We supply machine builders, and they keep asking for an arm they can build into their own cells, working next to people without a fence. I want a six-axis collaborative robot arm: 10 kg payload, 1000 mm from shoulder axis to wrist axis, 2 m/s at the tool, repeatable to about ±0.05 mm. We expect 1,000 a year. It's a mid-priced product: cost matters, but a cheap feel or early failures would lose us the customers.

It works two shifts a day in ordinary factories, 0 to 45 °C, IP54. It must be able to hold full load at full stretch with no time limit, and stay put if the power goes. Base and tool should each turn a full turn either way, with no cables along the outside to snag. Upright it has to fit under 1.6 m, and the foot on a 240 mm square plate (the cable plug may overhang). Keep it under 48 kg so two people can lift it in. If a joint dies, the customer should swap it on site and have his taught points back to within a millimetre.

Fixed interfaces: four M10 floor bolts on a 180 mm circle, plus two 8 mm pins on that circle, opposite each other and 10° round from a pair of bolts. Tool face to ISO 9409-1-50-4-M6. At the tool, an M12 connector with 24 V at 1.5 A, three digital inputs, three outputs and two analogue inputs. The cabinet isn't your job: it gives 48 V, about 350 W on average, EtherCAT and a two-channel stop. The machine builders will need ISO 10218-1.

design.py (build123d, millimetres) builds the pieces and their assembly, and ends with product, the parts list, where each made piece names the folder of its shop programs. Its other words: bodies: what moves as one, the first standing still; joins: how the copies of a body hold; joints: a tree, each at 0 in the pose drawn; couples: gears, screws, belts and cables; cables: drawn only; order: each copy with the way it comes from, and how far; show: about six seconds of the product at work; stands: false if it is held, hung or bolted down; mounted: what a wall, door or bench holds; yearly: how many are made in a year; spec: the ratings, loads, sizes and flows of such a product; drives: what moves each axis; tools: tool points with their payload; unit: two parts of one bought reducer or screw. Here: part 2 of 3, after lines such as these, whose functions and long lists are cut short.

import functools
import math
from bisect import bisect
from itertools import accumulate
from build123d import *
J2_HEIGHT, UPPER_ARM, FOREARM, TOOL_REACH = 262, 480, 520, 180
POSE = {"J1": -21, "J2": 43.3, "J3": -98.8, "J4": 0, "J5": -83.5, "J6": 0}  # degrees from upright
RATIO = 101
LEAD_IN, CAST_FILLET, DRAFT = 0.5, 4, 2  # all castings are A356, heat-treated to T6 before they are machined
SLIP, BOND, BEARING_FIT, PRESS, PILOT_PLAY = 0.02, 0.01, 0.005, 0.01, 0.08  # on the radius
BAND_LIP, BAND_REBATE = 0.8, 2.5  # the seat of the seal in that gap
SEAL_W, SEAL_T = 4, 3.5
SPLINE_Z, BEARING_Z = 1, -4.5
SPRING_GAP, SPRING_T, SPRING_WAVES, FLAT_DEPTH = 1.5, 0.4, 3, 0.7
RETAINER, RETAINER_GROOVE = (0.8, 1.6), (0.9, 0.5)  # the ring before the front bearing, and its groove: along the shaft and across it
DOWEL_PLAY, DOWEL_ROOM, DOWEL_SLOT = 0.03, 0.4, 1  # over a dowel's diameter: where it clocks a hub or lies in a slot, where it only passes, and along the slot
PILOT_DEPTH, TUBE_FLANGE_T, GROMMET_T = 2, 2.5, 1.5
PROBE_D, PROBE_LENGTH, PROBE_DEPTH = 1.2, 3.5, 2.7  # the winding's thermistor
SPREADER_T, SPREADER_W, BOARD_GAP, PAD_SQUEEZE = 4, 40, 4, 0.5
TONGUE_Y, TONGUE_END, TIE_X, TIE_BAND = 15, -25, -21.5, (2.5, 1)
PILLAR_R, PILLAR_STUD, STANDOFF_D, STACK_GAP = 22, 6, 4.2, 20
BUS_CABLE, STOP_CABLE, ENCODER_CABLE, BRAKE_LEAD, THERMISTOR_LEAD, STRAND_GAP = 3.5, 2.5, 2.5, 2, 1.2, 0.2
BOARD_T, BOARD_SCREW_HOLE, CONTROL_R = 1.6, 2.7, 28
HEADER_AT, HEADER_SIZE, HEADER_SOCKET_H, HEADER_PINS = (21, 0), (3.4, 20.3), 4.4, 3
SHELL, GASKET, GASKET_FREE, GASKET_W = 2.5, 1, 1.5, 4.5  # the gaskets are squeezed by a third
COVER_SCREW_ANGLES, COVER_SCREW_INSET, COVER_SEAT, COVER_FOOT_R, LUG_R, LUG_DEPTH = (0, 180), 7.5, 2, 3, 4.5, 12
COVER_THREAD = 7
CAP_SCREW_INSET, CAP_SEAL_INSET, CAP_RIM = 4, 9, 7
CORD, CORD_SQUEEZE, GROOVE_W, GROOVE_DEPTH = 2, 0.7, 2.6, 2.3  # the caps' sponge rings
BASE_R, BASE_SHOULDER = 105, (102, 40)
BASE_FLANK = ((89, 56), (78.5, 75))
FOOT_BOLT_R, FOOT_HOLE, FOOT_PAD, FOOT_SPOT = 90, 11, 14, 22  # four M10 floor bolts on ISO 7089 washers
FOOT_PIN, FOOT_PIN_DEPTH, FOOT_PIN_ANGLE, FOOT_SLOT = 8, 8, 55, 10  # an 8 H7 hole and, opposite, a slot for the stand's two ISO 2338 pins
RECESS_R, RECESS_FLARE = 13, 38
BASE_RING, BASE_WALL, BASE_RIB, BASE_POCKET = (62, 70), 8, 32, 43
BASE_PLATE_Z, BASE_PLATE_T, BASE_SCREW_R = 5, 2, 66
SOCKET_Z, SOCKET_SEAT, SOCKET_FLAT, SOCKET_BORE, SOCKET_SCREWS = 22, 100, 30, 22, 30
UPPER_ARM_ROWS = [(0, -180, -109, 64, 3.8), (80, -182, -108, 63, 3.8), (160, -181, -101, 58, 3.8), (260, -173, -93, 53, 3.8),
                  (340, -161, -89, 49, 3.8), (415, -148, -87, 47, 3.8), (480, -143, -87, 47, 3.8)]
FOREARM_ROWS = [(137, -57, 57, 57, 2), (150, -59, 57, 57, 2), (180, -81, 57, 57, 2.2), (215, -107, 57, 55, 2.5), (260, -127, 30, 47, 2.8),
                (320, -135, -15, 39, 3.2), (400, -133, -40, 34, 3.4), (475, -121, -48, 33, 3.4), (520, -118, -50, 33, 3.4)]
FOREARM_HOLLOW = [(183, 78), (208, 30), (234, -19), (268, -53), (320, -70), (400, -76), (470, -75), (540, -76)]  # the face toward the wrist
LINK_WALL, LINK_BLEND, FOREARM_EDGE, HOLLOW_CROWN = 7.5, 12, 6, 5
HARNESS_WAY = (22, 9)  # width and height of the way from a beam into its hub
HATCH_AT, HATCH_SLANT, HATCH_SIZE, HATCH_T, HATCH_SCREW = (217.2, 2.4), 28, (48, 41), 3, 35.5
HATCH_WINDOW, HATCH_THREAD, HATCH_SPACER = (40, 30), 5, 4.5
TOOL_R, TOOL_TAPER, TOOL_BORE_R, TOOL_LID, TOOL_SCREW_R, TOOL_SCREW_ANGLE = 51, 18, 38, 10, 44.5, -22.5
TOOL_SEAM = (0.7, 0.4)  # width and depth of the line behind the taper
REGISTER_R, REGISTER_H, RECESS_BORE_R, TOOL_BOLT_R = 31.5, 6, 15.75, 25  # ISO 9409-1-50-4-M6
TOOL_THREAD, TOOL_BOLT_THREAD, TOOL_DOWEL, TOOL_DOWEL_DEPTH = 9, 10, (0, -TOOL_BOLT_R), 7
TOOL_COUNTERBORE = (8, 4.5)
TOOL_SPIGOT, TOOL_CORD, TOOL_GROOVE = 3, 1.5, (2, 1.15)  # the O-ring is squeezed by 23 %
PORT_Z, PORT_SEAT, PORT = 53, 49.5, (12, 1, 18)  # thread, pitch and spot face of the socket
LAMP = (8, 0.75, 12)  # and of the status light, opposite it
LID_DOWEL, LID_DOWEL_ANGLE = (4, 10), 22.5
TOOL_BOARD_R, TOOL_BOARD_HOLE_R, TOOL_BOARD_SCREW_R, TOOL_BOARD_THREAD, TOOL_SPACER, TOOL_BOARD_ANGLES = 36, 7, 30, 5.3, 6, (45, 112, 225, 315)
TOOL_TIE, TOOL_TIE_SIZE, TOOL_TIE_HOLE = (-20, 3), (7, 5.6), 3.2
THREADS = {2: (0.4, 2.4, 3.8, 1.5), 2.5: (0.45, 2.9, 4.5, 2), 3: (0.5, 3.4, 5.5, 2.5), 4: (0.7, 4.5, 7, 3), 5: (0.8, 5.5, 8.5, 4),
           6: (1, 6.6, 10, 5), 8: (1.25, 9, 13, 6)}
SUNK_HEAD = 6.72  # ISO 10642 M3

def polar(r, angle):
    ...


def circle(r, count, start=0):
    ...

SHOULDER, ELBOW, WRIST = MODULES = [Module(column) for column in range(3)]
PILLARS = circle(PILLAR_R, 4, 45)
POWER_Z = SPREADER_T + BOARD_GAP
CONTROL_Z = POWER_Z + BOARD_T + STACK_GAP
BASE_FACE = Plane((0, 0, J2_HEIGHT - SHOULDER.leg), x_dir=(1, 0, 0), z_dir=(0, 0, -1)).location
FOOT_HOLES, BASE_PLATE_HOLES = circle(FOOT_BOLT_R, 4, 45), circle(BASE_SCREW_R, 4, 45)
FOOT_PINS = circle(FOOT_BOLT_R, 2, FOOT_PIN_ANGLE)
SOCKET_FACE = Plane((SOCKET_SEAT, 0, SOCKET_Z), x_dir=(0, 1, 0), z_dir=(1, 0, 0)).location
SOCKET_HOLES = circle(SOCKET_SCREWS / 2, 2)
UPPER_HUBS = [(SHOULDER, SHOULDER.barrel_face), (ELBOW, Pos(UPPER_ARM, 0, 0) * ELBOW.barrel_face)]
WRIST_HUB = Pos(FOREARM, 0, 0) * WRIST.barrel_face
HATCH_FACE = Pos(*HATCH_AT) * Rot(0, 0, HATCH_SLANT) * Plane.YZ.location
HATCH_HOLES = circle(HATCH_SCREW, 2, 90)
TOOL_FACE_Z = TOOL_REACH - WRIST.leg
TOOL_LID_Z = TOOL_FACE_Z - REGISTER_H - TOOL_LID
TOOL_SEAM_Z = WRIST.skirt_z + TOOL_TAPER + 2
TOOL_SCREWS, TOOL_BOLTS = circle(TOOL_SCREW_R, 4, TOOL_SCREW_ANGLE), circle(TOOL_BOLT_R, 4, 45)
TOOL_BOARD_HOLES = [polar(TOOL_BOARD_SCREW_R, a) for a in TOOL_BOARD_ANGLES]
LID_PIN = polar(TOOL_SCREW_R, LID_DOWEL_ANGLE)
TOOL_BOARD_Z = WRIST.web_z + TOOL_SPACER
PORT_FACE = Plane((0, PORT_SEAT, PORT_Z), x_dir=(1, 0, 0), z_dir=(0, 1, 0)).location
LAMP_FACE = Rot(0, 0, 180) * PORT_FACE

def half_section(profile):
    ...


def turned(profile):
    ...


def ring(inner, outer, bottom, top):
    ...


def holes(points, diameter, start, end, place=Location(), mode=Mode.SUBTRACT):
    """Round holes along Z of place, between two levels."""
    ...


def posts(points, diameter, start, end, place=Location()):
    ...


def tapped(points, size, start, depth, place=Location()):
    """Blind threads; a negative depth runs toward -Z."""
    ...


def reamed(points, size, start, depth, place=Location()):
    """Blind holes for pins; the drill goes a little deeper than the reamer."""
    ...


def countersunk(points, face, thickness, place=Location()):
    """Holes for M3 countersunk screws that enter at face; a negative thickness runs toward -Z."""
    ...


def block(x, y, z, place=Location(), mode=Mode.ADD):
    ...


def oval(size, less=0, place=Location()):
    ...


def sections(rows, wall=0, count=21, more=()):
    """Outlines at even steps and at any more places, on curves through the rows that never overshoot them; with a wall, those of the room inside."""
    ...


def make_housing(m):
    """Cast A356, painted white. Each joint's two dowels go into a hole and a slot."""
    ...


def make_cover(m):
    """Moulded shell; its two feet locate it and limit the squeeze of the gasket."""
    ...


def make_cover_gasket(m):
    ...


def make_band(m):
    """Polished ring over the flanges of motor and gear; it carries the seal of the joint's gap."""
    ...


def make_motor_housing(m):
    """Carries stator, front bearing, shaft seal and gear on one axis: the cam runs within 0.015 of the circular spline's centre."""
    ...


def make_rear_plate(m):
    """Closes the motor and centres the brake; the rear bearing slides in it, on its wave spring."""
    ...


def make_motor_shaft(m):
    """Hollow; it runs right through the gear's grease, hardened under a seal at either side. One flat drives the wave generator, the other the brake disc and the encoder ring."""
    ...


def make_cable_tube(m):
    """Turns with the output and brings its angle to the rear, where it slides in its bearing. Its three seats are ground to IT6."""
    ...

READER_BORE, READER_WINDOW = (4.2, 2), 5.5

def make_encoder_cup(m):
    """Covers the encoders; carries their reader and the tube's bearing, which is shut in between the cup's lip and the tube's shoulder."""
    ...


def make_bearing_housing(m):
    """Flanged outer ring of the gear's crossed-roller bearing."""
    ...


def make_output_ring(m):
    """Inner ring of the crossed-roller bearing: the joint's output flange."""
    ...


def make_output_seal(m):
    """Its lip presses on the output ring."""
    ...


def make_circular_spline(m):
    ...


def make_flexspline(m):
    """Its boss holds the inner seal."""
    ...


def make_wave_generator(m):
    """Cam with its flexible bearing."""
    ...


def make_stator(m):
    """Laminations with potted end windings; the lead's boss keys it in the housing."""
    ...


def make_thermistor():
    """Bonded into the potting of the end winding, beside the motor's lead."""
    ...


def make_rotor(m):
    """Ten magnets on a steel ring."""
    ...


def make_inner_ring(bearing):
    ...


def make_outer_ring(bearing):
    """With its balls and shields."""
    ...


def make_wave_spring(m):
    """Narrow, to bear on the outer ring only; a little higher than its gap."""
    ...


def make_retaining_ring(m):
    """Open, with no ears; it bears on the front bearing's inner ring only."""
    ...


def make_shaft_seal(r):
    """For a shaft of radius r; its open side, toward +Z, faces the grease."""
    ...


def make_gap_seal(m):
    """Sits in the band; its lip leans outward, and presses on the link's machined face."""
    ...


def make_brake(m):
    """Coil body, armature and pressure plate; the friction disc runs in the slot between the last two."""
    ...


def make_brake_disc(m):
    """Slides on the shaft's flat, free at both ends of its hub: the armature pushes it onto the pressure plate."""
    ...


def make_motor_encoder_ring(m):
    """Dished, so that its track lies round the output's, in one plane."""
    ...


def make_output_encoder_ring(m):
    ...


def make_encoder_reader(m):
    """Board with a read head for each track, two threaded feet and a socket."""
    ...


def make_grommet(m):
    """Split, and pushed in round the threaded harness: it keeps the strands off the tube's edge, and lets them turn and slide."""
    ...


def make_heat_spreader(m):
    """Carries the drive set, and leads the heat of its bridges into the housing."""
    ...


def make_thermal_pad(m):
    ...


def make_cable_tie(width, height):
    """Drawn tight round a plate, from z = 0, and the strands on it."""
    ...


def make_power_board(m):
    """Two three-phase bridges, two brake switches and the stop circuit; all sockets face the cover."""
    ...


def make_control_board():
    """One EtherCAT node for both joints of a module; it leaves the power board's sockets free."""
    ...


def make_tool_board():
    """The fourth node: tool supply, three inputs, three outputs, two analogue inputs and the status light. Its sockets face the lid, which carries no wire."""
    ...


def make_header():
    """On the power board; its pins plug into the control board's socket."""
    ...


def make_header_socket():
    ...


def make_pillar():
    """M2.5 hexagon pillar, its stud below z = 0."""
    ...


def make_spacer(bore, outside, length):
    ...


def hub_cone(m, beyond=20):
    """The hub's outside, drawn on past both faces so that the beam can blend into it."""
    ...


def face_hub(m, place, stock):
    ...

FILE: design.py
def gear_pocket(m, stock=0):
    """Room for the gear and the heads of its screws, the pilot for the output ring, and the way for the harness."""
    floor, way_r = m.output_z - PILOT_DEPTH, m.tube_flange_r + 1
    if stock:
        return [(0, m.skirt_z - stock - 1), (m.pocket_r + 1, m.skirt_z - stock - 1), (m.pocket_r - stock, floor - stock, 2), (0, floor - stock)]
    return [(0, m.skirt_z), (m.skirt_r, m.skirt_z), (m.skirt_r, m.heads_z), (m.pocket_r + 1, m.heads_z), (m.pocket_r + 1, floor), (m.output_r + SLIP, floor, LEAD_IN),
            (m.output_r + SLIP, m.output_z), (way_r, m.output_z), (way_r, m.web_z + 3), (0, m.web_z + 3)]


def cap_pocket(m, stock=0):
    """Room behind a cap for the link's screws and the bend of the harness."""
    mouth_r, room_r, under = m.cap_r - CAP_SEAL_INSET - 3, m.cap_r - 7.5, m.cap_seat - CAP_RIM
    return [(0, m.web_z + stock), (m.link_bolt_r + THREADS[m.link_bolts[1]][2] / 2 + 0.5, m.web_z + stock), (room_r, m.web_z + stock + 2, 2), (room_r, under - 2, 2),
            (mouth_r - stock, under), (mouth_r - stock, m.cap_seat + stock + 1), (0, m.cap_seat + stock + 1)]


def spot_face(m):
    return THREADS[m.link_bolts[1]][2] + 1


def machine_hub(m, place):
    with Locations(place):
        add(turned(gear_pocket(m)), mode=Mode.SUBTRACT)
    holes(m.link_holes, THREADS[m.link_bolts[1]][1], m.output_z, m.web_z, place)
    holes(m.link_holes, spot_face(m), m.web_z, m.web_z + 3, place)
    holes([m.dowel_hole], m.dowel[0] + DOWEL_PLAY, m.output_z, m.web_z + 3, place)


def machine_cap_seat(m, place):
    seal_r = m.cap_r - CAP_SEAL_INSET
    with Locations(place):
        add(turned(ring(seal_r - GROOVE_W / 2, seal_r + GROOVE_W / 2, m.cap_seat - GROOVE_DEPTH, m.cap_seat)), mode=Mode.SUBTRACT)
    holes([(0, 0)], 2 * (seal_r - 3), m.cap_seat, m.cap_seat - CAP_RIM - 1, place)
    tapped(m.cap_holes, 3, m.cap_seat, -COVER_THREAD, place)


WEB_SKIN = 1  # left as cast between the spot faces of the link's screws


def hollow_hub(m, place, beam):
    """Keeps the beam's room off the gear's pocket and the cap's rim, and opens it into the room behind the cap, wide enough for the harness's plugs."""
    holes([(0, 0)], 2 * (m.band_r - 2), -20, m.web_z + WEB_SKIN + 3, place)
    holes([(0, 0)], 2 * (m.hub_r + 2), m.cap_seat - CAP_RIM + 1, m.cap_seat + 20, place)
    with Locations(place * Rot(0, 0, 100)):
        add(turned(cap_pocket(m, WEB_SKIN)))
    width, height = HARNESS_WAY
    with BuildSketch(Plane(place * Rot(0, 0, beam) * Pos(m.link_bolt_r, 0, m.web_z + WEB_SKIN + 0.2 + height / 2) * Plane.YZ.location)) as way:
        RectangleRounded(width, height, 2.5)
    extrude(way.sketch, m.band_r + 3 - m.link_bolt_r)


def cap_profile(m):
    tongue_r, inside = m.cap_r - CAP_SEAL_INSET, m.cap_h - SHELL
    foot = CORD - CORD_SQUEEZE - GROOVE_DEPTH
    return [(0, m.cap_h), (m.cap_r - 0.3, m.cap_h, 1.5), (m.cap_r, 0), (m.cap_r - 2.2, 0), (m.cap_r - 2.4, inside, 0.6), (tongue_r + 0.95, inside, 0.5), (tongue_r + 0.8, foot),
            (tongue_r - 0.8, foot), (tongue_r - 0.95, inside, 0.5), (0, inside)]


def cap_notches(m):
    with BuildPart() as notches:
        with BuildSketch(Plane.XY.offset(SHELL)):
            with PolarLocations(m.cap_r, 2, 90):
                SlotCenterToCenter(2 * CAP_SCREW_INSET, 6.4)
        extrude(amount=m.cap_h, taper=-2)
    return notches.part


def make_cap(m):
    """Round cap with two screw notches; its tongue centres it and presses the sponge ring."""
    with BuildPart() as cap:
        revolve(half_section(cap_profile(m)), Axis.Z)
        with BuildSketch():
            Rectangle(9.6, 2 * m.cap_r)
            Circle(m.cap_r - 1, mode=Mode.INTERSECT)
            Circle(m.cap_r - CAP_SEAL_INSET, mode=Mode.SUBTRACT)
        extrude(amount=m.cap_h - 1.5, taper=-1)
        add(cap_notches(m), mode=Mode.SUBTRACT)
        holes(m.cap_holes, THREADS[3][1], 0, SHELL)
    return cap.part


def make_cap_seal(m):
    with BuildPart() as seal:
        Torus(m.cap_r - CAP_SEAL_INSET, CORD / 2)
    return seal.part


# ================================================================ upper arm
@functools.cache
def upper_arm_skin(stock=0):
    with BuildPart() as skin:
        loft(sections(UPPER_ARM_ROWS))
        for (m, place), turn in zip(UPPER_HUBS, (20, 200)):
            with Locations(place * Rot(0, 0, turn)):
                add(hub_cone(m))
        fillet([e for e in skin.edges().filter_by(GeomType.BSPLINE) if e.bounding_box().size.X < UPPER_ARM / 4], LINK_BLEND)
        for m, place in UPPER_HUBS:
            face_hub(m, place, stock)
    return skin.part


@functools.cache
def upper_arm_room():
    with BuildPart() as room:
        loft(sections(UPPER_ARM_ROWS, LINK_WALL))
        for (m, place), way in zip(UPPER_HUBS, (-1, 1)):
            block((0, way * m.band_r), (-m.band_r, m.band_r), (0, m.cap_seat + 20), place * Rot(0, 0, 180) * Pos(-way * m.cap_r / 2, 0), Mode.SUBTRACT)
            hollow_hub(m, place, 90 - 90 * way)
    return room.part


def make_upper_arm():
    """Hollow A356 casting with a hub at each end, painted white."""
    with BuildPart() as arm:
        add(upper_arm_skin())
        add(upper_arm_room(), mode=Mode.SUBTRACT)
        for m, place in UPPER_HUBS:
            machine_hub(m, place)
            machine_cap_seat(m, place)
    return arm.part


# ================================================================ forearm
def forearm_hollow(walls=None):
    """What the forearm's bend leaves free for the wrist; with walls, that much more at each point."""
    points = [Vector(*p) for p in FOREARM_HOLLOW]
    if walls:
        along = [(b - a).normalized() for a, b in zip(points[:1] + points, points[1:] + points[-1:])]
        points = [p + Vector(t.Y, -t.X) * wall for p, t, wall in zip(points, along, walls)]
    outlines = []
    for z, sag in ((-70, HOLLOW_CROWN), (0, 0), (70, HOLLOW_CROWN)):
        curve = [p + Vector(-0.5 * sag, -0.87 * sag, z) for p in points]
        corners = [curve[-1], Vector(points[-1].X, 100, z), Vector(points[0].X, 100, z), curve[0]]
        outlines.append(Face(Wire([Edge.make_spline(curve), *(Edge.make_line(p, q) for p, q in zip(corners, corners[1:]))])))
    return outlines


@functools.cache
def forearm_skin(stock=0):
    with BuildPart() as skin:
        loft(sections(FOREARM_ROWS, more=[ELBOW.leg + ELBOW.heads_z]))  # the neck is full and round over its skirt, on which the gap seal runs
        loft(forearm_hollow(), mode=Mode.SUBTRACT)
        hollow = min(skin.faces().filter_by(GeomType.BSPLINE), key=lambda f: f.area)
        fillet([e for e in hollow.edges() if e.bounding_box().size.X > 1], FOREARM_EDGE)
        with Locations(WRIST_HUB * Rot(0, 0, 200)):
            add(hub_cone(WRIST))
        fillet([e for e in skin.edges().filter_by(GeomType.BSPLINE) if e.bounding_box().min.X > FOREARM - WRIST.band_r - 5], LINK_BLEND)
        face_hub(WRIST, WRIST_HUB, stock)
        split(bisect_by=Plane(ELBOW.leg_face).offset(ELBOW.skirt_z - stock), keep=Keep.TOP)
    return skin.part


@functools.cache
def forearm_room():
    thick = HATCH_T + GASKET + 7
    with BuildPart() as room:
        loft(sections(FOREARM_ROWS, LINK_WALL - 0.5))
        loft(forearm_hollow([thick, thick, thick + 2, thick, *[LINK_WALL - 0.5] * 4]), mode=Mode.SUBTRACT)
        split(bisect_by=Plane(ELBOW.leg_face).offset(ELBOW.web_z + WEB_SKIN), keep=Keep.TOP)
        block((-WRIST.cap_r / 2, WRIST.band_r), (-WRIST.band_r, WRIST.band_r), (0, WRIST.cap_seat + 20), WRIST_HUB * Rot(0, 0, 180), Mode.SUBTRACT)
        hollow_hub(WRIST, WRIST_HUB, 0)
        extrude(oval(HATCH_WINDOW, 0, HATCH_FACE * Pos(0, 0, -12)), 30)
    return room.part


def make_forearm():
    """Hollow A356 casting, painted white: it starts on the J4 axis and holds the wrist from one side."""
    with BuildPart() as arm:
        add(forearm_skin())
        add(forearm_room(), mode=Mode.SUBTRACT)
        machine_hub(ELBOW, ELBOW.leg_face)
        machine_hub(WRIST, WRIST_HUB)
        machine_cap_seat(WRIST, WRIST_HUB)
        extrude(oval(HATCH_SIZE, -0.3, HATCH_FACE), 15, mode=Mode.SUBTRACT)
        tapped(HATCH_HOLES, 3, 0, -HATCH_THREAD, HATCH_FACE)
    return arm.part


def make_hatch():
    """Oval lid over the screws of J4; aluminium, since two screws must press its gasket all round."""
    with BuildPart() as hatch:
        with BuildSketch():
            Ellipse(*HATCH_SIZE)
        extrude(amount=HATCH_T)
        countersunk(HATCH_HOLES, HATCH_T, -HATCH_T)
    return hatch.part


def make_hatch_gasket():
    with BuildPart() as gasket:
        with BuildSketch():
            Ellipse(*HATCH_SIZE)
            Ellipse(*HATCH_WINDOW, mode=Mode.SUBTRACT)
        extrude(amount=GASKET_FREE)
        holes(HATCH_HOLES, HATCH_SPACER + 0.1, 0, GASKET_FREE)
    return gasket.part


# ================================================================ base
def recess_outline(grow, z):
    """Plan of a bolt recess: round at the back, flaring toward the rim."""
    r, reach = RECESS_R + grow, 45
    x, y = polar(r, 90 + RECESS_FLARE)
    dx, dy = polar(reach, RECESS_FLARE)
    with BuildSketch(Plane.XY.offset(z)) as plan:
        with BuildLine():
            ThreePointArc((x, y), (-r, 0), (x, -y))
            Polyline((x, -y), (x + dx, -y - dy), (x + dx, y + dy), (x, y))
        make_face()
    return plan.sketch.moved(Pos(FOOT_BOLT_R + 1, 0, 0))


def bolt_recess(bottom):
    top = J2_HEIGHT - SHOULDER.leg
    with BuildPart() as recess:
        loft([recess_outline(0, bottom), recess_outline((top - bottom) * math.tan(math.radians(DRAFT)), top)], ruled=True)
        fillet(recess.faces().sort_by(Axis.Z)[0].edges().sort_by(Axis.X)[:3], 1.5)
    return recess.part


@functools.cache
def base_skin(stock=0):
    top = J2_HEIGHT - SHOULDER.leg - SHOULDER.skirt_z
    with BuildPart() as skin:
        with BuildSketch(Plane.XZ) as flank:
            with BuildLine():
                Polyline((SHOULDER.band_r - stock / 6, top + stock), (0, top + stock), (0, -stock), (BASE_R + stock / 13, -stock), BASE_SHOULDER)
                Spline(BASE_SHOULDER, *BASE_FLANK, (SHOULDER.band_r - stock / 6, top + stock))
            make_face()
            fillet(flank.vertices().sort_by_distance((*BASE_SHOULDER, 0))[0], 12)
        revolve(axis=Axis.Z)
        with PolarLocations(0, 4, 45):
            add(bolt_recess(FOOT_PAD + 1.2), mode=Mode.SUBTRACT)
        fillet([e for e in skin.edges().filter_by(GeomType.BSPLINE) if e.bounding_box().min.Z > FOOT_PAD and abs(e.center().Y) > 1], 5)
    return skin.part


@functools.cache
def base_rooms(stock=0):
    """The harness's room under the web, and the pockets between the bolt recesses."""
    inner, outer = BASE_RING
    web = J2_HEIGHT - SHOULDER.leg - SHOULDER.web_z - WEB_SKIN
    rim_r = BASE_R - BASE_WALL
    spans = [(angle, -BASE_POCKET, BASE_POCKET) for angle in (90, 180, 270)] + [(0, BASE_RIB / 2, BASE_POCKET), (0, -BASE_POCKET, -BASE_RIB / 2)]
    with BuildPart() as rooms:
        for angle, left, right in spans:
            loft([Face.make_rect(BASE_R, right - left - z / 15).moved(Rot(0, 0, angle) * Pos(BASE_R / 2 + 50, (left + right) / 2, z)) for z in (-3, 70)])
        revolve(half_section([(outer, -stock), (rim_r, -stock), (rim_r - 3, BASE_SHOULDER[1] - 4), (outer + 7, 60), (outer + 2, 60)]), Axis.Z, mode=Mode.INTERSECT)
        fillet([e for e in rooms.edges() if e.bounding_box().max.Z > 1], 2)
        revolve(half_section([(0, -stock), (inner, -stock), (inner - 1.5, web, 4), (0, web)]), Axis.Z)
    return rooms.part


def make_base():
    """A356 casting, painted white, with four bolt recesses."""
    with BuildPart() as base:
        add(base_skin())
        add(base_rooms(), mode=Mode.SUBTRACT)
        machine_hub(SHOULDER, BASE_FACE)
        holes(FOOT_HOLES, FOOT_HOLE, 0, FOOT_PAD)
        holes(FOOT_HOLES, FOOT_SPOT, FOOT_PAD, FOOT_PAD + 5)
        reamed(FOOT_PINS[:1], FOOT_PIN, 0, FOOT_PIN_DEPTH)
        with BuildSketch():
            with Locations(FOOT_PINS[1]):
                SlotOverall(FOOT_SLOT, FOOT_PIN + 0.02, FOOT_PIN_ANGLE)
        extrude(amount=FOOT_PIN_DEPTH, mode=Mode.SUBTRACT)
        holes([(0, 0)], 2 * BASE_RING[1] + 1, 0, BASE_PLATE_Z)
        tapped(BASE_PLATE_HOLES, 3, BASE_PLATE_Z, COVER_THREAD)
        block((-BASE_R, BASE_R), (-SOCKET_FLAT / 2, SOCKET_FLAT / 2), (0, 10), SOCKET_FACE, Mode.SUBTRACT)
        holes([(0, 0)], SOCKET_BORE, 0, BASE_RING[0] - SOCKET_SEAT - 5, SOCKET_FACE)
        tapped(SOCKET_HOLES, 3, 0, -COVER_THREAD, SOCKET_FACE)
    return base.part


def make_base_plate():
    with BuildPart() as plate:
        with BuildSketch():
            Circle(BASE_RING[1])
        extrude(amount=BASE_PLATE_T)
        holes(BASE_PLATE_HOLES, THREADS[3][1], 0, BASE_PLATE_T)
    return plate.part


def make_base_socket():
    """Bulkhead housing with its insert and locking lever."""
    with BuildPart() as socket:
        with BuildSketch():
            RectangleRounded(40, 28, 4)
        extrude(amount=3)
        with BuildSketch():
            RectangleRounded(23, 25, 3)
        extrude(amount=22)
        posts([(0, 0)], SOCKET_BORE - 1, -10, 0)
        block((-9, 9), (-10, 10), (12, 22), mode=Mode.SUBTRACT)
        posts(circle(5, 2), 4, 12, 20)
        posts([(x, 6.5) for x in (-4, 0, 4)], 1, 12, 19)
        posts([(0, -6)], 6, 12, 20)
        block((-11, 11), (12, 16), (9, 20))
        holes(SOCKET_HOLES, THREADS[3][1], 0, 3)
    return socket.part


# ================================================================ tool end
def tool_body_profile():
    m = WRIST
    pocket, groove_r, groove_z = gear_pocket(m)[1:-2], TOOL_BORE_R + TOOL_GROOVE[0], TOOL_LID_Z - TOOL_GROOVE[1]
    return [*pocket, (pocket[-1][0], m.web_z), (TOOL_BORE_R, m.web_z), (TOOL_BORE_R, groove_z, 0.3), (groove_r, groove_z), (groove_r, TOOL_LID_Z), (TOOL_R, TOOL_LID_Z, 0.3),
            (TOOL_R, m.skirt_z + TOOL_TAPER), (TOOL_R - 2, m.skirt_z + TOOL_TAPER - 7), (m.band_r + 1, m.skirt_z + 2.5), (m.band_r, m.skirt_z)]


def make_tool_body():
    m = WRIST
    with BuildPart() as body:
        revolve(half_section(tool_body_profile()), Axis.Z)
        revolve(half_section(ring(TOOL_R - TOOL_SEAM[1], TOOL_R + 1, TOOL_SEAM_Z, TOOL_SEAM_Z + TOOL_SEAM[0])), Axis.Z, mode=Mode.SUBTRACT)
        holes(m.link_holes, THREADS[m.link_bolts[1]][1], m.output_z, m.web_z)
        holes([m.dowel_hole], m.dowel[0] + 0.02, m.output_z, m.web_z)
        tapped(TOOL_SCREWS, 4, TOOL_LID_Z, -TOOL_THREAD)
        reamed([LID_PIN], LID_DOWEL[0] - 2 * PRESS, TOOL_LID_Z, -LID_DOWEL[1] / 2)
        tapped(TOOL_BOARD_HOLES, 2.5, m.web_z, -TOOL_BOARD_THREAD)
        for face, (thread, _, seat) in ((PORT_FACE, PORT), (LAMP_FACE, LAMP)):
            holes([(0, 0)], seat, 0, 3, face)
            holes([(0, 0)], thread, 0, TOOL_BORE_R - PORT_SEAT - 2, face)
    return body.part


def tool_flange_profile():
    top, spigot = TOOL_FACE_Z, TOOL_LID_Z - TOOL_SPIGOT
    return [(0, top - REGISTER_H), (RECESS_BORE_R, top - REGISTER_H), (RECESS_BORE_R, top, LEAD_IN), (REGISTER_R - 0.01, top, LEAD_IN), (REGISTER_R - 0.01, top - REGISTER_H),
            (TOOL_R, top - REGISTER_H, 2), (TOOL_R, TOOL_LID_Z, 0.3), (TOOL_BORE_R - SLIP, TOOL_LID_Z), (TOOL_BORE_R - SLIP, spigot, LEAD_IN), (0, spigot)]


def make_tool_flange():
    """Tool face to ISO 9409-1-50-4-M6: 63 h8 register, 31.5 H7 recess, 6 H7 dowel hole. A pin in the tool body clocks it."""
    lid = TOOL_LID_Z + TOOL_LID
    with BuildPart() as flange:
        revolve(half_section(tool_flange_profile()), Axis.Z)
        tapped(TOOL_BOLTS, 6, TOOL_FACE_Z, -TOOL_BOLT_THREAD)
        reamed([TOOL_DOWEL], 6, TOOL_FACE_Z, -TOOL_DOWEL_DEPTH)
        holes(TOOL_SCREWS, THREADS[4][1], TOOL_LID_Z, lid)
        holes(TOOL_SCREWS, TOOL_COUNTERBORE[0], lid - TOOL_COUNTERBORE[1], lid)
        reamed([LID_PIN], LID_DOWEL[0] + 0.02, TOOL_LID_Z, LID_DOWEL[1] / 2 + 1)
    return flange.part


def make_tool_seal():
    with BuildPart() as seal:
        Torus(TOOL_BORE_R + TOOL_CORD / 2, TOOL_CORD / 2)
    return seal.part


def make_tool_socket():
    """Twelve-pin M12 panel socket."""
    return turned([(0, -12), (6, -12, 0.6), (6, 0), (8.5, 0), (8.5, 4, 0.8), (7.3, 4), (7.3, 12), (6, 12), (6, 18.5, 0.6), (5, 18.5), (5, 11), (0, 11)])


def make_socket_cap():
    return turned([(6, 12), (8, 12, 0.4), (8, 21.5, 1), (0, 21.5), (0, 19), (6, 19)])


def make_status_light():
    """Its lens lies flush with the tool body."""
    return turned([(0, -12), (4, -12, 0.5), (4, 0), (5.5, 0), (5.5, TOOL_R - PORT_SEAT, 0.6), (0, TOOL_R - PORT_SEAT)])


# ================================================================ screws and pins
def make_screw(size, length, head="cap"):
    """ISO 4762 cap, ISO 7380 button or ISO 10642 countersunk head; the shank points to -Z."""
    r, (pitch, _, across, key) = size / 2, THREADS[size]
    crown = {"cap": [(r, 0), (across / 2, 0), (across / 2, size, 0.1 * size), (0, size)],
             "button": [(r, 0), (0.95 * size, 0), (0.95 * size, 0.1 * size), (0.75 * size, 0.37 * size), (0.45 * size, 0.55 * size), (0, 0.55 * size)],
             "sunk": [(r, r - SUNK_HEAD / 2), (SUNK_HEAD / 2, 0), (0, 0)]}[head]
    with BuildPart() as screw:
        revolve(half_section([(0, -length), (r, -length, 0.6 * pitch), *crown]), Axis.Z)
        with BuildSketch(Plane.XY.offset(crown[-1][1])):
            RegularPolygon((key if head == "cap" else 2 * size / 3) / 2, 6, major_radius=False)
        extrude(amount=-size * (0.55 if head == "cap" else 0.4), mode=Mode.SUBTRACT)
    return screw.part


def make_dowel(size, length):
    return turned([(0, 0), (size / 2, 0, 0.1 * size), (size / 2, length, 0.1 * size), (0, length)])


BASE_AT = Rot(0, 0, -POSE["J1"])
SHOULDER_AT = Pos(0, 0, J2_HEIGHT) * Rot(0, 90, 0)
UPPER_AT = Pos(0, 0, J2_HEIGHT) * Rot(0, POSE["J2"] - 90, 0)
ELBOW_AT = UPPER_AT * Pos(UPPER_ARM, 0, 0) * Rot(0, POSE["J3"], 0)
FOREARM_AT = ELBOW_AT * Rot(POSE["J4"], 0, 0)
WRIST_AT = FOREARM_AT * Pos(FOREARM, 0, 0) * Rot(0, POSE["J5"], 0)
TOOL_AT = WRIST_AT * WRIST.leg_face * Rot(0, 0, POSE["J6"])
MODULE_AT = {SHOULDER: SHOULDER_AT, ELBOW: ELBOW_AT, WRIST: WRIST_AT}
TOOL_BOARD_AT = TOOL_AT * Pos(0, 0, TOOL_BOARD_Z)
FLIP = Rot(180, 0, 0)


class Joint:
    """An axis: its module, which of the module's two it is, the link on its output, and the frames of both sides."""

    def __init__(self, name, module, index, face, link, output):
        self.name, self.module, self.index, self.link = name, module, index, link
        self.frames = {"housing": MODULE_AT[module] * face, "rotor": MODULE_AT[module] * face, "output": output}
        self.bodies = {"housing": module.name.lower(), "rotor": f"{name} rotor", "output": link}


J1, J2, J3, J4, J5, J6 = JOINTS = [
    Joint("J1", SHOULDER, 0, SHOULDER.leg_face, "base", BASE_AT * BASE_FACE),
    Joint("J2", SHOULDER, 1, SHOULDER.barrel_face, "upper arm", UPPER_AT * UPPER_HUBS[0][1]),
    Joint("J3", ELBOW, 0, ELBOW.barrel_face, "upper arm", UPPER_AT * UPPER_HUBS[1][1]),
    Joint("J4", ELBOW, 1, ELBOW.leg_face, "forearm", FOREARM_AT * ELBOW.leg_face),
    Joint("J5", WRIST, 0, WRIST.barrel_face, "forearm", FOREARM_AT * WRIST_HUB),
    Joint("J6", WRIST, 1, WRIST.leg_face, "tool end", TOOL_AT)]
BARREL_JOINT = {SHOULDER: J2, ELBOW: J3, WRIST: J5}
LEG_JOINT = {SHOULDER: J1, ELBOW: J4, WRIST: J6}


def at(points, z, turn=Location()):
    return [Pos(x, y, z) * turn for x, y in points]


def female(points, size, start, end, pitch=None):
    return [{"male": False, "d": size, "pitch": pitch or THREADS[size][0], "from": [x, y, start], "to": [x, y, end]} for x, y in points]


def male(size, start, end, pitch=None):
    return [{"male": True, "d": size, "pitch": pitch or THREADS[size][0], "from": [0, 0, start], "to": [0, 0, end]}]


def made(folder, material, finish):
    return {"folder": folder, "material": material, "finish": finish}

def bought(name, finish, material, grams, **more):
    return {"bought": name, "finish": finish, "material": material, "grams": round(grams, 2 if grams < 1 else 1), **more}


def screw(size, length, head="cap"):
    """A screw's shape and its entry in the list of pieces; all are torqued with medium threadlocker, but those of covers and caps go in dry, at 0.15 N m: it would crack PC-ABS."""
    standard = {"cap": "ISO4762", "button": "ISO7380", "sunk": "ISO10642"}[head]
    return lambda: make_screw(size, length, head), {"bought": f"{standard} M{size}x{length}"}


def dowel(size, length):
    return lambda: make_dowel(size, length), {"bought": f"ISO2338 {size}x{length}"}


def cable_tie(width, height):
    return lambda: make_cable_tie(width, height), bought(f"cable tie {TIE_BAND[0]} x 100", "black plastic", "PA6", 0.2, flexible=True)


@functools.cache
def joint_pieces(m):
    """What one joint holds: the side that carries each piece, its places there, its shape and its entry."""
    key, here, steel, wrought = m.name.lower(), [Location()], "bearing steel 100Cr6", "aluminium 6061-T6"
    gear = f"strain wave reducer size {m.gear_size}, {RATIO}:1, hollow cup type with two seals and a crossed-roller output bearing for {m.tilt} N m of tilt"
    motor = f"frameless torque motor {2 * m.stator_r} x {m.stator_length}, 48 V {m.watts} W"
    brake = f"spring-applied friction brake {2 * m.brake_r} x {m.brake_w}, 48 V 5 W, {m.brake_torque} N m"
    encoder = f"dual absolute magnetic encoder {2 * m.encoder_r:.0f} mm, 17 and 19 bit, 5 V, with non-volatile turn counter"
    ball = lambda b, place: f"{place} ball bearing {b[0]}-ZZ, {b[1]} x {b[2]} x {b[3]}"
    ring_grams = lambda b, share: share * 0.0047 * (b[2] ** 2 - b[1] ** 2) * b[3]
    rear_z = m.rear_bearing_z - m.bearing_w
    pieces = {
        "motor housing": ("housing", here, lambda: make_motor_housing(m), made(f"{key}_motor_housing", wrought, "aluminium")),
        "rear plate": ("housing", here, lambda: make_rear_plate(m), made(f"{key}_rear_plate", wrought, "aluminium")),
        "motor shaft": ("rotor", here, lambda: make_motor_shaft(m), made(f"{key}_motor_shaft", "alloy steel 42CrMo4", "steel")),
        "cable tube": ("output", here, lambda: make_cable_tube(m), made(f"{key}_cable_tube", "stainless steel 303", "stainless steel")),
        "encoder cup": ("housing", here, lambda: make_encoder_cup(m), made(f"{key}_encoder_cup", wrought, "aluminium")),
        "band": ("housing", here, lambda: make_band(m), made(f"{key}_band", "stainless steel 304", "chrome")),  # polished, not plated
        "crossed-roller outer ring": ("housing", here, lambda: make_bearing_housing(m),
                                      bought(gear, "blackened steel", steel, m.gear_grams[0], threads=female(m.keeper_holes, 3, m.flange_t, m.band_w))),
        "crossed-roller output ring": ("output", here, lambda: make_output_ring(m),
                                       bought(gear, "steel", steel, m.gear_grams[1], threads=female(m.link_holes, m.link_bolts[1], m.output_z, m.race_z + 1))),
        "output seal": ("housing", here, lambda: make_output_seal(m), bought(gear, "black rubber", "rubber NBR", m.gear_grams[2])),
        "inner seal": ("output", at([(0, 0)], m.inner_seal_z, FLIP), lambda: make_shaft_seal(m.tip_r), bought(gear, "black rubber", "rubber NBR", 3)),
        "circular spline": ("housing", here, lambda: make_circular_spline(m), bought(gear, "steel", "ductile iron", m.gear_grams[3])),
        "flexspline": ("output", here, lambda: make_flexspline(m), bought(gear, "steel", "alloy steel 42CrMo4", m.gear_grams[4])),
        "wave generator": ("rotor", here, lambda: make_wave_generator(m), bought(gear, "steel", steel, m.gear_grams[5])),
        "stator": ("housing", here, lambda: make_stator(m), bought(motor, "copper", "steel", m.motor_grams[0])),
        "rotor": ("rotor", here, lambda: make_rotor(m), bought(motor, "blackened steel", "steel", m.motor_grams[1])),
        "thermistor": ("housing", at([m.probe_hole], m.probe_z), make_thermistor,
                       bought(f"NTC thermistor 10k, glass bead {PROBE_D} x {PROBE_LENGTH} with insulated leads", "black plastic", "glass", 0.01)),
        "wave spring": ("housing", at([(0, 0)], rear_z - SPRING_GAP), lambda: make_wave_spring(m),
                        bought(f"narrow wave spring washer for a {m.bearing[2]} mm bearing, free height 3", "blackened steel", "spring steel", m.bearing_r / 25, flexible=True)),
        "retaining ring": ("rotor", at([(0, 0)], BEARING_Z), lambda: make_retaining_ring(m),
                           bought(f"light snap ring for a {m.bearing[1]} mm shaft, {RETAINER[0]} x {RETAINER[1]}", "blackened steel", "spring steel", m.journal_r / 16, flexible=True)),
        "shaft seal": ("housing", at([(0, 0)], SPLINE_Z - SEAL_W), lambda: make_shaft_seal(m.journal_r),
                       bought(f"rotary shaft seal {m.bearing[1]} x {m.bearing[1] + 2 * SEAL_T:.0f} x {SEAL_W}", "black rubber", "rubber NBR", 3)),
        "gap seal": ("housing", here, lambda: make_gap_seal(m), bought(f"low-friction axial lip seal {2 * (m.band_r - BAND_LIP):g} x 3", "black rubber", "rubber NBR", m.band_r / 55)),
        "brake": ("housing", here, lambda: make_brake(m), bought(brake, "zinc steel", "steel", 0.92 * m.brake_grams)),
        "brake disc": ("rotor", here, lambda: make_brake_disc(m), bought(brake, "dark grey paint", "steel", 0.08 * m.brake_grams)),
        "motor encoder ring": ("rotor", here, lambda: make_motor_encoder_ring(m), bought(f"motor ring of {encoder}", "blackened steel", "stainless steel 430", m.encoder_r)),
        "output encoder ring": ("output", here, lambda: make_output_encoder_ring(m), bought(f"output ring of {encoder}", "blackened steel", "stainless steel 430", m.tube_r)),
        "encoder reader": ("housing", here, lambda: make_encoder_reader(m),
                           bought(f"reader board of {encoder}", "green plastic", "FR4", m.encoder_r / 3, threads=female(m.reader_holes, 2, m.floor_z, m.floor_z + 2.5))),
        "grommet": ("output", [Pos(0, 0, m.output_z + TUBE_FLANGE_T)], lambda: make_grommet(m),
                    bought(f"split edge grommet for a {2 * m.tube_bore_r:.0f} mm bore", "black rubber", "TPU", m.tube_bore_r / 16)),
        "dowel": ("output", at([m.dowel_hole], m.output_z - m.dowel[1] / 2), *dowel(*m.dowel)),
        "flange dowel": ("housing", at(m.flange_pins, m.pin_z), *dowel(*m.flange_dowel)),
        "flange screw": ("housing", at(m.flange_holes, m.band_w), *screw(*m.flange_bolts[1:])),
        "link screw": ("output", at(m.link_holes, m.web_z), *screw(*m.link_bolts[1:])),
        "keeper screw": ("housing", at(m.keeper_holes, 0, FLIP), *screw(3, 10 if m.band_w > 10 else 8, "sunk")),
        "plate screw": ("housing", at(m.plate_holes, m.plate_end, FLIP), *screw(*m.plate_screw)),
        "brake screw": ("housing", at(m.brake_holes, m.end, FLIP), *screw(*m.brake_screw)),
        "reader screw": ("housing", at(m.reader_holes, m.end + READER_BORE[1], FLIP), *screw(2, 5))}
    for place, bearing, z, side in (("front", m.bearing, m.wall_z, "rotor"), ("rear", m.bearing, rear_z, "rotor"), ("tube", m.tube_bearing, m.tube_bearing_z, "output")):
        pieces[f"{place} bearing inner ring"] = (side, at([(0, 0)], z), lambda b=bearing: make_inner_ring(b), bought(ball(bearing, place), "steel", steel, ring_grams(bearing, 0.35)))
        pieces[f"{place} bearing outer ring"] = ("housing", at([(0, 0)], z), lambda b=bearing: make_outer_ring(b), bought(ball(bearing, place), "steel", steel, ring_grams(bearing, 0.65)))
    return pieces


@functools.cache
def module_pieces(m):
    """What a module holds once, and the cap on its barrel's link: body, places, shape and entry."""
    key, frame, joint = m.name.lower(), MODULE_AT[m], BARREL_JOINT[m]
    stack, mouth, seat = frame * m.drive, frame * m.mouth, joint.frames["output"] * Pos(0, 0, m.cap_seat)
    on = lambda place, places: [place * p for p in places]
    socket = stack * Pos(*HEADER_AT, CONTROL_Z) * FLIP
    pillar_threads = male(2.5, 0, -PILLAR_STUD) + female([(0, 0)], 2.5, STACK_GAP, STACK_GAP - 6)
    return {
        "housing": (key, [frame], lambda: make_housing(m), made(f"{key}_housing", "aluminium A356", "white paint")),
        "cover": (key, [mouth], lambda: make_cover(m), made(f"{key}_cover", "PC-ABS V0", "black plastic")),
        "cover gasket": (key, [mouth], lambda: make_cover_gasket(m), made(f"{key}_cover_gasket", "foam", "black rubber")),  # closed-cell EPDM
        "cover screw": (key, on(mouth, at(m.cover_screws, GASKET + COVER_SEAT)), *screw(3, 10, "button")),
        "heat spreader": (key, [stack], lambda: make_heat_spreader(m), made(f"{key}_heat_spreader", "aluminium 5052-H32", "aluminium")),
        "spreader screw": (key, on(stack, at(m.ledge_holes, SPREADER_T)), *screw(3, 10, "sunk")),
        "standoff": (key, on(stack, at(PILLARS, 0)), lambda: make_spacer(2.5, STANDOFF_D, POWER_Z), {"bought": f"STANDOFF M2.5x{POWER_Z}"}),
        "harness tie": (key, on(stack, at([(TIE_X, TONGUE_Y), (TIE_X, -TONGUE_Y)], SPREADER_T, FLIP * Rot(0, 0, 90))), *cable_tie(m.harness_w, SPREADER_T + max(m.power_wire, BUS_CABLE))),
        "thermal pad": (key, on(stack, at(circle(m.pad[1], 2, 90), SPREADER_T)), lambda: make_thermal_pad(m),
                        bought(f"soft self-adhesive thermal gap pad {m.pad[0][0]} x {m.pad[0][1]} x {BOARD_GAP + PAD_SQUEEZE}, 6 W/m K", "grey rubber", "silicone", math.prod(m.pad[0]) / 75)),
        "power board": (key, [stack * Pos(0, 0, POWER_Z)], lambda: make_power_board(m), made("small_power_board" if m is WRIST else "large_power_board", "FR4", "green plastic")),
        "short pillar": (key, on(stack, at(PILLARS, POWER_Z + BOARD_T)), make_pillar,
                         bought(f"hexagon pillar M2.5 x {STACK_GAP} + {PILLAR_STUD}, male-female", "brass", "brass C360", 0.14 * STACK_GAP, threads=pillar_threads)),
        "header": (key, [socket], make_header, bought("stacking pin header 2 x 16, 1.27 mm pitch", "black plastic", "PBT-GF30", 1.4)),
        "header socket": (key, [socket], make_header_socket, bought("socket strip 2 x 16, 1.27 mm pitch", "black plastic", "PBT-GF30", 0.6)),
        "control board": (key, [stack * Pos(0, 0, CONTROL_Z)], make_control_board, made("control_board", "FR4", "green plastic")),
        "board screw": (key, on(stack, at(PILLARS, CONTROL_Z + BOARD_T)), *screw(2.5, 6)),
        "cap": (joint.link, [seat], lambda: make_cap(m), made(f"{key}_cap", "PC-ABS V0", "black plastic")),
        "cap seal": (joint.link, [seat * Pos(0, 0, CORD / 2 - GROOVE_DEPTH)], lambda: make_cap_seal(m),
                     bought(f"ring of closed-cell EPDM sponge cord {2 * (m.cap_r - CAP_SEAL_INSET) - CORD:g} x {CORD}", "black rubber", "foam", m.cap_r / 120)),
        "cap screw": (joint.link, on(seat, at(m.cap_holes, SHELL)), *screw(3, 8, "button"))}


# Machined faces that are screwed together (motor flanges, outputs, the base's plate) are laid in anaerobic sealant
HATCH_SEAT = FOREARM_AT * HATCH_FACE
ARM_PIECES = {
    "Base": ("base", [BASE_AT], make_base, made("base", "aluminium A356", "white paint")),
    "Base plate": ("base", [BASE_AT * Pos(0, 0, BASE_PLATE_Z - BASE_PLATE_T)], make_base_plate, made("base_plate", "aluminium 5052-H32", "aluminium")),
    "Base plate screw": ("base", [BASE_AT * p for p in at(BASE_PLATE_HOLES, BASE_PLATE_Z - BASE_PLATE_T, FLIP)], *screw(3, 8, "button")),
    "Base socket": ("base", [BASE_AT * SOCKET_FACE], make_base_socket,
                    bought("hybrid bulkhead connector, size 3A, two 40 A and three 5 A contacts and a four-pole Ethernet insert, with gasket", "zinc steel", "zinc", 70)),
    "Base socket screw": ("base", [BASE_AT * SOCKET_FACE * p for p in at(SOCKET_HOLES, 3)], *screw(3, 8)),
    "Upper arm": ("upper arm", [UPPER_AT], make_upper_arm, made("upper_arm", "aluminium A356", "white paint")),
    "Forearm": ("forearm", [FOREARM_AT], make_forearm, made("forearm", "aluminium A356", "white paint")),
    "Hatch": ("forearm", [HATCH_SEAT * Pos(0, 0, GASKET)], make_hatch, made("hatch", "aluminium 5052-H32", "#202020 anodised aluminium")),
    "Hatch gasket": ("forearm", [HATCH_SEAT], make_hatch_gasket, made("hatch_gasket", "foam", "black rubber")),  # closed-cell EPDM
    "Hatch spacer": ("forearm", [HATCH_SEAT * p for p in at(HATCH_HOLES, 0)], lambda: make_spacer(3.2, HATCH_SPACER, GASKET),
                     bought(f"spacer 3.2 x {HATCH_SPACER} x {GASKET}", "brass", "brass C360", 0.07)),
    "Hatch screw": ("forearm", [HATCH_SEAT * p for p in at(HATCH_HOLES, GASKET + HATCH_T)], *screw(3, 8, "sunk")),
    "Tool body": ("tool end", [TOOL_AT], make_tool_body, made("tool_body", "aluminium 6061-T6", "#c4c3ba anodised aluminium")),
    "Tool flange": ("tool end", [TOOL_AT], make_tool_flange, made("tool_flange", "aluminium 6061-T6", "#c4c3ba anodised aluminium")),
    "Tool flange seal": ("tool end", [TOOL_AT * Pos(0, 0, TOOL_LID_Z - TOOL_GROOVE[1] / 2)], make_tool_seal, {"bought": f"ORING {2 * TOOL_BORE_R}x{TOOL_CORD}"}),
    "Tool flange screw": ("tool end", [TOOL_AT * p for p in at(TOOL_SCREWS, TOOL_LID_Z + TOOL_LID - TOOL_COUNTERBORE[1])], *screw(4, 12)),
    "Tool flange dowel": ("tool end", [TOOL_AT * Pos(*LID_PIN, TOOL_LID_Z - LID_DOWEL[1] / 2)], *dowel(*LID_DOWEL)),
    "Tool harness tie": ("tool end", [TOOL_BOARD_AT * Pos(*TOOL_TIE)], *cable_tie(*TOOL_TIE_SIZE)),
    "Tool board": ("tool end", [TOOL_BOARD_AT], make_tool_board, made("tool_board", "FR4", "green plastic")),
    "Tool board spacer": ("tool end", [TOOL_BOARD_AT * p for p in at(TOOL_BOARD_HOLES, -TOOL_SPACER)], lambda: make_spacer(2.7, 5, TOOL_SPACER),
                          bought(f"spacer 2.7 x 5 x {TOOL_SPACER}", "brass", "brass C360", 0.7)),
    "Tool board screw": ("tool end", [TOOL_BOARD_AT * p for p in at(TOOL_BOARD_HOLES, BOARD_T)], *screw(2.5, 12)),
    "Tool socket": ("tool end", [TOOL_AT * PORT_FACE], make_tool_socket,
                    bought("sealed M12 panel connector, 12 pins, 24 V 1.5 A", "nickel", "brass C360", 18, threads=male(12, 0, -12, 1) + male(12, 18.5, 12, 1))),
    "Tool socket cap": ("tool end", [TOOL_AT * PORT_FACE], make_socket_cap, bought("M12 dust cap", "black plastic", "PA6", 1.5, threads=female([(0, 0)], 12, 12, 19, 1))),
    "Status light": ("tool end", [TOOL_AT * LAMP_FACE], make_status_light,
                     bought("sealed RGB LED panel indicator M8, 5 V 0.2 W", "clear", "PC", 2, threads=male(8, 0, -12, 0.75)))}

# Every piece by its name: shape, entry, and the body and place of each copy.
PIECES = {name: (make, entry, [(body, p) for p in places]) for name, (body, places, make, entry) in ARM_PIECES.items()}
for m in MODULES:
    for name, (body, places, make, entry) in module_pieces(m).items():
        PIECES[f"{m.name} {name}"] = (make, entry, [(body, p) for p in places])
    for name, (side, places, make, entry) in joint_pieces(m).items():
        PIECES[f"{m.name} {name}"] = (make, entry, [(j.bodies[side], j.frames[side] * p) for j in JOINTS if j.module is m for p in places])


def copies(name):
    make, _, places = PIECES[name]
    piece = make()
    return [place * piece for _, place in places]


if __name__ == "__main__":
    assembly = Compound(children=[
        *copies("Base"),  # Base
        *copies("Base plate"),  # Base plate
        *copies("Base plate screw"),  # Base plate screw
        *copies("Base socket"),  # Base socket
        *copies("Base socket screw"),  # Base socket screw
        *copies("Upper arm"),  # Upper arm
        *copies("Forearm"),  # Forearm
        *copies("Hatch"),  # Hatch
        *copies("Hatch gasket"),  # Hatch gasket
        *copies("Hatch spacer"),  # Hatch spacer
        *copies("Hatch screw"),  # Hatch screw
        *copies("Tool body"),  # Tool body
        *copies("Tool flange"),  # Tool flange
        *copies("Tool flange seal"),  # Tool flange seal
        *copies("Tool flange screw"),  # Tool flange screw
        *copies("Tool flange dowel"),  # Tool flange dowel
        *copies("Tool harness tie"),  # Tool harness tie
        *copies("Tool board"),  # Tool board
        *copies("Tool board spacer"),  # Tool board spacer
        *copies("Tool board screw"),  # Tool board screw
        *copies("Tool socket"),  # Tool socket
        *copies("Tool socket cap"),  # Tool socket cap
        *copies("Status light"),  # Status light
        *copies("Shoulder housing"),  # Shoulder housing
        *copies("Shoulder cover"),  # Shoulder cover
        *copies("Shoulder cover gasket"),  # Shoulder cover gasket
        *copies("Shoulder cover screw"),  # Shoulder cover screw
        *copies("Shoulder heat spreader"),  # Shoulder heat spreader
        *copies("Shoulder spreader screw"),  # Shoulder spreader screw
        *copies("Shoulder standoff"),  # Shoulder standoff
        *copies("Shoulder harness tie"),  # Shoulder harness tie
        *copies("Shoulder thermal pad"),  # Shoulder thermal pad
        *copies("Shoulder power board"),  # Shoulder power board
        *copies("Shoulder short pillar"),  # Shoulder short pillar
        *copies("Shoulder header"),  # Shoulder header
        *copies("Shoulder header socket"),  # Shoulder header socket
        *copies("Shoulder control board"),  # Shoulder control board
        *copies("Shoulder board screw"),  # Shoulder board screw
        *copies("Shoulder cap"),  # Shoulder cap
        *copies("Shoulder cap seal"),  # Shoulder cap seal
        *copies("Shoulder cap screw"),  # Shoulder cap screw
        *copies("Shoulder motor housing"),  # Shoulder motor housing
        *copies("Shoulder rear plate"),  # Shoulder rear plate
        *copies("Shoulder motor shaft"),  # Shoulder motor shaft
        *copies("Shoulder cable tube"),  # Shoulder cable tube
        *copies("Shoulder encoder cup"),  # Shoulder encoder cup
        *copies("Shoulder band"),  # Shoulder band
        *copies("Shoulder crossed-roller outer ring"),  # Shoulder crossed-roller outer ring
        *copies("Shoulder crossed-roller output ring"),  # Shoulder crossed-roller output ring
        *copies("Shoulder output seal"),  # Shoulder output seal
        *copies("Shoulder inner seal"),  # Shoulder inner seal
        *copies("Shoulder circular spline"),  # Shoulder circular spline
        *copies("Shoulder flexspline"),  # Shoulder flexspline
        *copies("Shoulder wave generator"),  # Shoulder wave generator
        *copies("Shoulder stator"),  # Shoulder stator
        *copies("Shoulder rotor"),  # Shoulder rotor
        *copies("Shoulder thermistor"),  # Shoulder thermistor
        *copies("Shoulder wave spring"),  # Shoulder wave spring
        *copies("Shoulder retaining ring"),  # Shoulder retaining ring
        *copies("Shoulder shaft seal"),  # Shoulder shaft seal
        *copies("Shoulder gap seal"),  # Shoulder gap seal
        *copies("Shoulder brake"),  # Shoulder brake
        *copies("Shoulder brake disc"),  # Shoulder brake disc
        *copies("Shoulder motor encoder ring"),  # Shoulder motor encoder ring
        *copies("Shoulder output encoder ring"),  # Shoulder output encoder ring
        *copies("Shoulder encoder reader"),  # Shoulder encoder reader
        *copies("Shoulder grommet"),  # Shoulder grommet
        *copies("Shoulder dowel"),  # Shoulder dowel
        *copies("Shoulder flange dowel"),  # Shoulder flange dowel
        *copies("Shoulder flange screw"),  # Shoulder flange screw
        *copies("Shoulder link screw"),  # Shoulder link screw
        *copies("Shoulder keeper screw"),  # Shoulder keeper screw
        *copies("Shoulder plate screw"),  # Shoulder plate screw
        *copies("Shoulder brake screw"),  # Shoulder brake screw
        *copies("Shoulder reader screw"),  # Shoulder reader screw
        *copies("Shoulder front bearing inner ring"),  # Shoulder front bearing inner ring
        *copies("Shoulder front bearing outer ring"),  # Shoulder front bearing outer ring
        *copies("Shoulder rear bearing inner ring"),  # Shoulder rear bearing inner ring
        *copies("Shoulder rear bearing outer ring"),  # Shoulder rear bearing outer ring
        *copies("Shoulder tube bearing inner ring"),  # Shoulder tube bearing inner ring
        *copies("Shoulder tube bearing outer ring"),  # Shoulder tube bearing outer ring
        *copies("Elbow housing"),  # Elbow housing
        *copies("Elbow cover"),  # Elbow cover
        *copies("Elbow cover gasket"),  # Elbow cover gasket
        *copies("Elbow cover screw"),  # Elbow cover screw
        *copies("Elbow heat spreader"),  # Elbow heat spreader
        *copies("Elbow spreader screw"),  # Elbow spreader screw
        *copies("Elbow standoff"),  # Elbow standoff
        *copies("Elbow harness tie"),  # Elbow harness tie
        *copies("Elbow thermal pad"),  # Elbow thermal pad
        *copies("Elbow power board"),  # Elbow power board
        *copies("Elbow short pillar"),  # Elbow short pillar
        *copies("Elbow header"),  # Elbow header
        *copies("Elbow header socket"),  # Elbow header socket
        *copies("Elbow control board"),  # Elbow control board
        *copies("Elbow board screw"),  # Elbow board screw
        *copies("Elbow cap"),  # Elbow cap
        *copies("Elbow cap seal"),  # Elbow cap seal
        *copies("Elbow cap screw"),  # Elbow cap screw
        *copies("Elbow motor housing"),  # Elbow motor housing
        *copies("Elbow rear plate"),  # Elbow rear plate
        *copies("Elbow motor shaft"),  # Elbow motor shaft
        *copies("Elbow cable tube"),  # Elbow cable tube
        *copies("Elbow encoder cup"),  # Elbow encoder cup
        *copies("Elbow band"),  # Elbow band
        *copies("Elbow crossed-roller outer ring"),  # Elbow crossed-roller outer ring
        *copies("Elbow crossed-roller output ring"),  # Elbow crossed-roller output ring
        *copies("Elbow output seal"),  # Elbow output seal
        *copies("Elbow inner seal"),  # Elbow inner seal
        *copies("Elbow circular spline"),  # Elbow circular spline
        *copies("Elbow flexspline"),  # Elbow flexspline
        *copies("Elbow wave generator"),  # Elbow wave generator
        *copies("Elbow stator"),  # Elbow stator
        *copies("Elbow rotor"),  # Elbow rotor
        *copies("Elbow thermistor"),  # Elbow thermistor
        *copies("Elbow wave spring"),  # Elbow wave spring
        *copies("Elbow retaining ring"),  # Elbow retaining ring
        *copies("Elbow shaft seal"),  # Elbow shaft seal
        *copies("Elbow gap seal"),  # Elbow gap seal
        *copies("Elbow brake"),  # Elbow brake
        *copies("Elbow brake disc"),  # Elbow brake disc
        *copies("Elbow motor encoder ring"),  # Elbow motor encoder ring
        *copies("Elbow output encoder ring"),  # Elbow output encoder ring
        *copies("Elbow encoder reader"),  # Elbow encoder reader
        *copies("Elbow grommet"),  # Elbow grommet
        *copies("Elbow dowel"),  # Elbow dowel
        *copies("Elbow flange dowel"),  # Elbow flange dowel
        *copies("Elbow flange screw"),  # Elbow flange screw
        *copies("Elbow link screw"),  # Elbow link screw
        *copies("Elbow keeper screw"),  # Elbow keeper screw
        *copies("Elbow plate screw"),  # Elbow plate screw
        *copies("Elbow brake screw"),  # Elbow brake screw
        *copies("Elbow reader screw"),  # Elbow reader screw
        *copies("Elbow front bearing inner ring"),  # Elbow front bearing inner ring
        *copies("Elbow front bearing outer ring"),  # Elbow front bearing outer ring
        *copies("Elbow rear bearing inner ring"),  # Elbow rear bearing inner ring
        *copies("Elbow rear bearing outer ring"),  # Elbow rear bearing outer ring
        *copies("Elbow tube bearing inner ring"),  # Elbow tube bearing inner ring
        *copies("Elbow tube bearing outer ring"),  # Elbow tube bearing outer ring
        *copies("Wrist housing"),  # Wrist housing
        *copies("Wrist cover"),  # Wrist cover
        *copies("Wrist cover gasket"),  # Wrist cover gasket
        *copies("Wrist cover screw"),  # Wrist cover screw
        *copies("Wrist heat spreader"),  # Wrist heat spreader
        *copies("Wrist spreader screw"),  # Wrist spreader screw
        *copies("Wrist standoff"),  # Wrist standoff
        *copies("Wrist harness tie"),  # Wrist harness tie
        *copies("Wrist thermal pad"),  # Wrist thermal pad
        *copies("Wrist power board"),  # Wrist power board
        *copies("Wrist short pillar"),  # Wrist short pillar
        *copies("Wrist header"),  # Wrist header
        *copies("Wrist header socket"),  # Wrist header socket
        *copies("Wrist control board"),  # Wrist control board
        *copies("Wrist board screw"),  # Wrist board screw
        *copies("Wrist cap"),  # Wrist cap
        *copies("Wrist cap seal"),  # Wrist cap seal
        *copies("Wrist cap screw"),  # Wrist cap screw
        *copies("Wrist motor housing"),  # Wrist motor housing
        *copies("Wrist rear plate"),  # Wrist rear plate
        *copies("Wrist motor shaft"),  # Wrist motor shaft
        *copies("Wrist cable tube"),  # Wrist cable tube
        *copies("Wrist encoder cup"),  # Wrist encoder cup
        *copies("Wrist band"),  # Wrist band
        *copies("Wrist crossed-roller outer ring"),  # Wrist crossed-roller outer ring
        *copies("Wrist crossed-roller output ring"),  # Wrist crossed-roller output ring
        *copies("Wrist output seal"),  # Wrist output seal
        *copies("Wrist inner seal"),  # Wrist inner seal
        *copies("Wrist circular spline"),  # Wrist circular spline
        *copies("Wrist flexspline"),  # Wrist flexspline
        *copies("Wrist wave generator"),  # Wrist wave generator
        *copies("Wrist stator"),  # Wrist stator
        *copies("Wrist rotor"),  # Wrist rotor
        *copies("Wrist thermistor"),  # Wrist thermistor
        *copies("Wrist wave spring"),  # Wrist wave spring
        *copies("Wrist retaining ring"),  # Wrist retaining ring
        *copies("Wrist shaft seal"),  # Wrist shaft seal
        *copies("Wrist gap seal"),  # Wrist gap seal
        *copies("Wrist brake"),  # Wrist brake
        *copies("Wrist brake disc"),  # Wrist brake disc
        *copies("Wrist motor encoder ring"),  # Wrist motor encoder ring
        *copies("Wrist output encoder ring"),  # Wrist output encoder ring
        *copies("Wrist encoder reader"),  # Wrist encoder reader
        *copies("Wrist grommet"),  # Wrist grommet
        *copies("Wrist dowel"),  # Wrist dowel
        *copies("Wrist flange dowel"),  # Wrist flange dowel
        *copies("Wrist flange screw"),  # Wrist flange screw
        *copies("Wrist link screw"),  # Wrist link screw
        *copies("Wrist keeper screw"),  # Wrist keeper screw
        *copies("Wrist plate screw"),  # Wrist plate screw
        *copies("Wrist brake screw"),  # Wrist brake screw
        *copies("Wrist reader screw"),  # Wrist reader screw
        *copies("Wrist front bearing inner ring"),  # Wrist front bearing inner ring
        *copies("Wrist front bearing outer ring"),  # Wrist front bearing outer ring
        *copies("Wrist rear bearing inner ring"),  # Wrist rear bearing inner ring
        *copies("Wrist rear bearing outer ring"),  # Wrist rear bearing outer ring
        *copies("Wrist tube bearing inner ring"),  # Wrist tube bearing inner ring
        *copies("Wrist tube bearing outer ring"),  # Wrist tube bearing outer ring
    ])


# ================================================================ product
def point(place, x=0, y=0, z=0):
    return [round(v, 3) for v in (place * Pos(x, y, z)).position]


def way(place, x=0, y=0, z=1):
    return [round(v, 6) for v in ((place * Pos(x, y, z)).position - place.position).normalized()]


def every(*names):
    return [f"{name}-{k + 1}" for name in names for k in range(len(PIECES[name][2]))]


def of(joint, *names):
    """The copies of these pieces that belong to one joint."""
    counts = {name: len(joint_pieces(joint.module)[name][1]) for name in names}
    return [f"{joint.module.name} {name}-{joint.index * n + k + 1}" for name, n in counts.items() for k in range(n)]


def put(names, place=None, sense=1, travel=30):
    return {"put": names, **({"from": way(place, z=sense), "travel": travel} if place else {})}


def cartridge(j):
    """A joint is built on the bench, and goes into its housing as one, its tube open at both ends.

    It is mastered in a fixture that takes its flange's and its output's dowels, and keeps that zero in its encoder."""
    m, frame = j.module, j.frames["housing"]
    long = m.output_z - m.end + 15
    front, rear = lambda *names: put(of(j, *names), frame, 1, long), lambda *names: put(of(j, *names), frame, -1, long)
    rings = lambda place: (f"{place} bearing inner ring", f"{place} bearing outer ring")
    return [{"group": f"{j.name} rotor", "steps": [put(of(j, "motor shaft")), rear("rotor"), rear(*rings("rear"))]},
            {"group": f"{j.name} encoder", "steps": [put(of(j, "encoder cup")), front(*rings("tube")), front("encoder reader"), rear("reader screw")]},
            {"group": f"{j.name} gear", "steps": [  # without its cam, the gear stands on a hollow anvil that backs the output ring through the open cup: the rollers bear no press force
                put(of(j, "crossed-roller output ring", "crossed-roller outer ring", "output seal", "inner seal", "circular spline", "flexspline")), front("cable tube"), front("dowel")]},
            {"group": j.name, "steps": [
                put(of(j, "motor housing")), rear(*rings("front")), rear("stator"), rear("thermistor"), put([f"@{j.name} rotor"], frame, -1, long),
                front("retaining ring"), front("shaft seal"), rear("wave spring"), rear("rear plate"), rear("plate screw"),
                front("wave generator"), rear("brake", "brake disc"), rear("motor encoder ring"),  # cam and ring are each pressed against the shaft's other end
                put([f"@{j.name} gear"], frame, 1, long), rear("flange dowel"), rear("keeper screw"), rear("output encoder ring"),
                put([f"@{j.name} encoder"], frame, -1, long), rear("brake screw")]}]


def module_steps(m):
    steps = [put(every(f"{m.name} housing"))]
    for j in (LEG_JOINT[m], BARREL_JOINT[m]):
        frame = j.frames["housing"]
        steps += [put([f"@{j.name}"], frame, 1, 10 - m.end), put(of(j, "flange screw"), frame, 1, 70), put(of(j, "band"), frame, 1, 60), put(of(j, "gap seal"), frame, 1, 60)]
    return [*cartridge(LEG_JOINT[m]), *cartridge(BARREL_JOINT[m]), {"group": m.name, "steps": steps}]


def closing_steps(m):
    """With the harness threaded and all leads hanging out of the mouth, the drive set goes in between them and is plugged from above; cover and cap go on last."""
    stack, own = MODULE_AT[m] * m.drive, lambda name: every(f"{m.name} {name}")
    sets = (("spreader", "heat spreader", "standoff", -1), ("power", "power board", "header", 1), ("control", "control board", "header socket", -1))
    lower = lambda names: put(names, stack, 1, m.back_y)
    return [*({"group": f"{m.name} {kind} set", "steps": [put(own(plate)), put(own(part), stack, sense)]} for kind, plate, part, sense in sets),
            lower([f"@{m.name} spreader set"]), lower(own("spreader screw")), {"put": own("harness tie"), "in_place": "tied"}, lower(own("thermal pad")),
            lower([f"@{m.name} power set"]), lower(own("short pillar")), lower([f"@{m.name} control set"]), lower(own("board screw")),
            *(put(own(name), MODULE_AT[m] * m.mouth, 1, m.back_y) for name in ("cover gasket", "cover", "cover screw")),
            *(put(own(name), BARREL_JOINT[m].frames["output"]) for name in ("cap seal", "cap", "cap screw"))]


def link_steps(j, names, sense):
    """A link and a module meet at an output. The harness is drawn through the open tube, its small plugs first; screws and grommet go in from the open side of the hub."""
    frame = j.frames["output"]
    return [put(names, frame, sense, j.module.output_z + 20), put(of(j, "link screw"), frame, 1, 90), put(of(j, "grommet"), frame, 1, 90)]
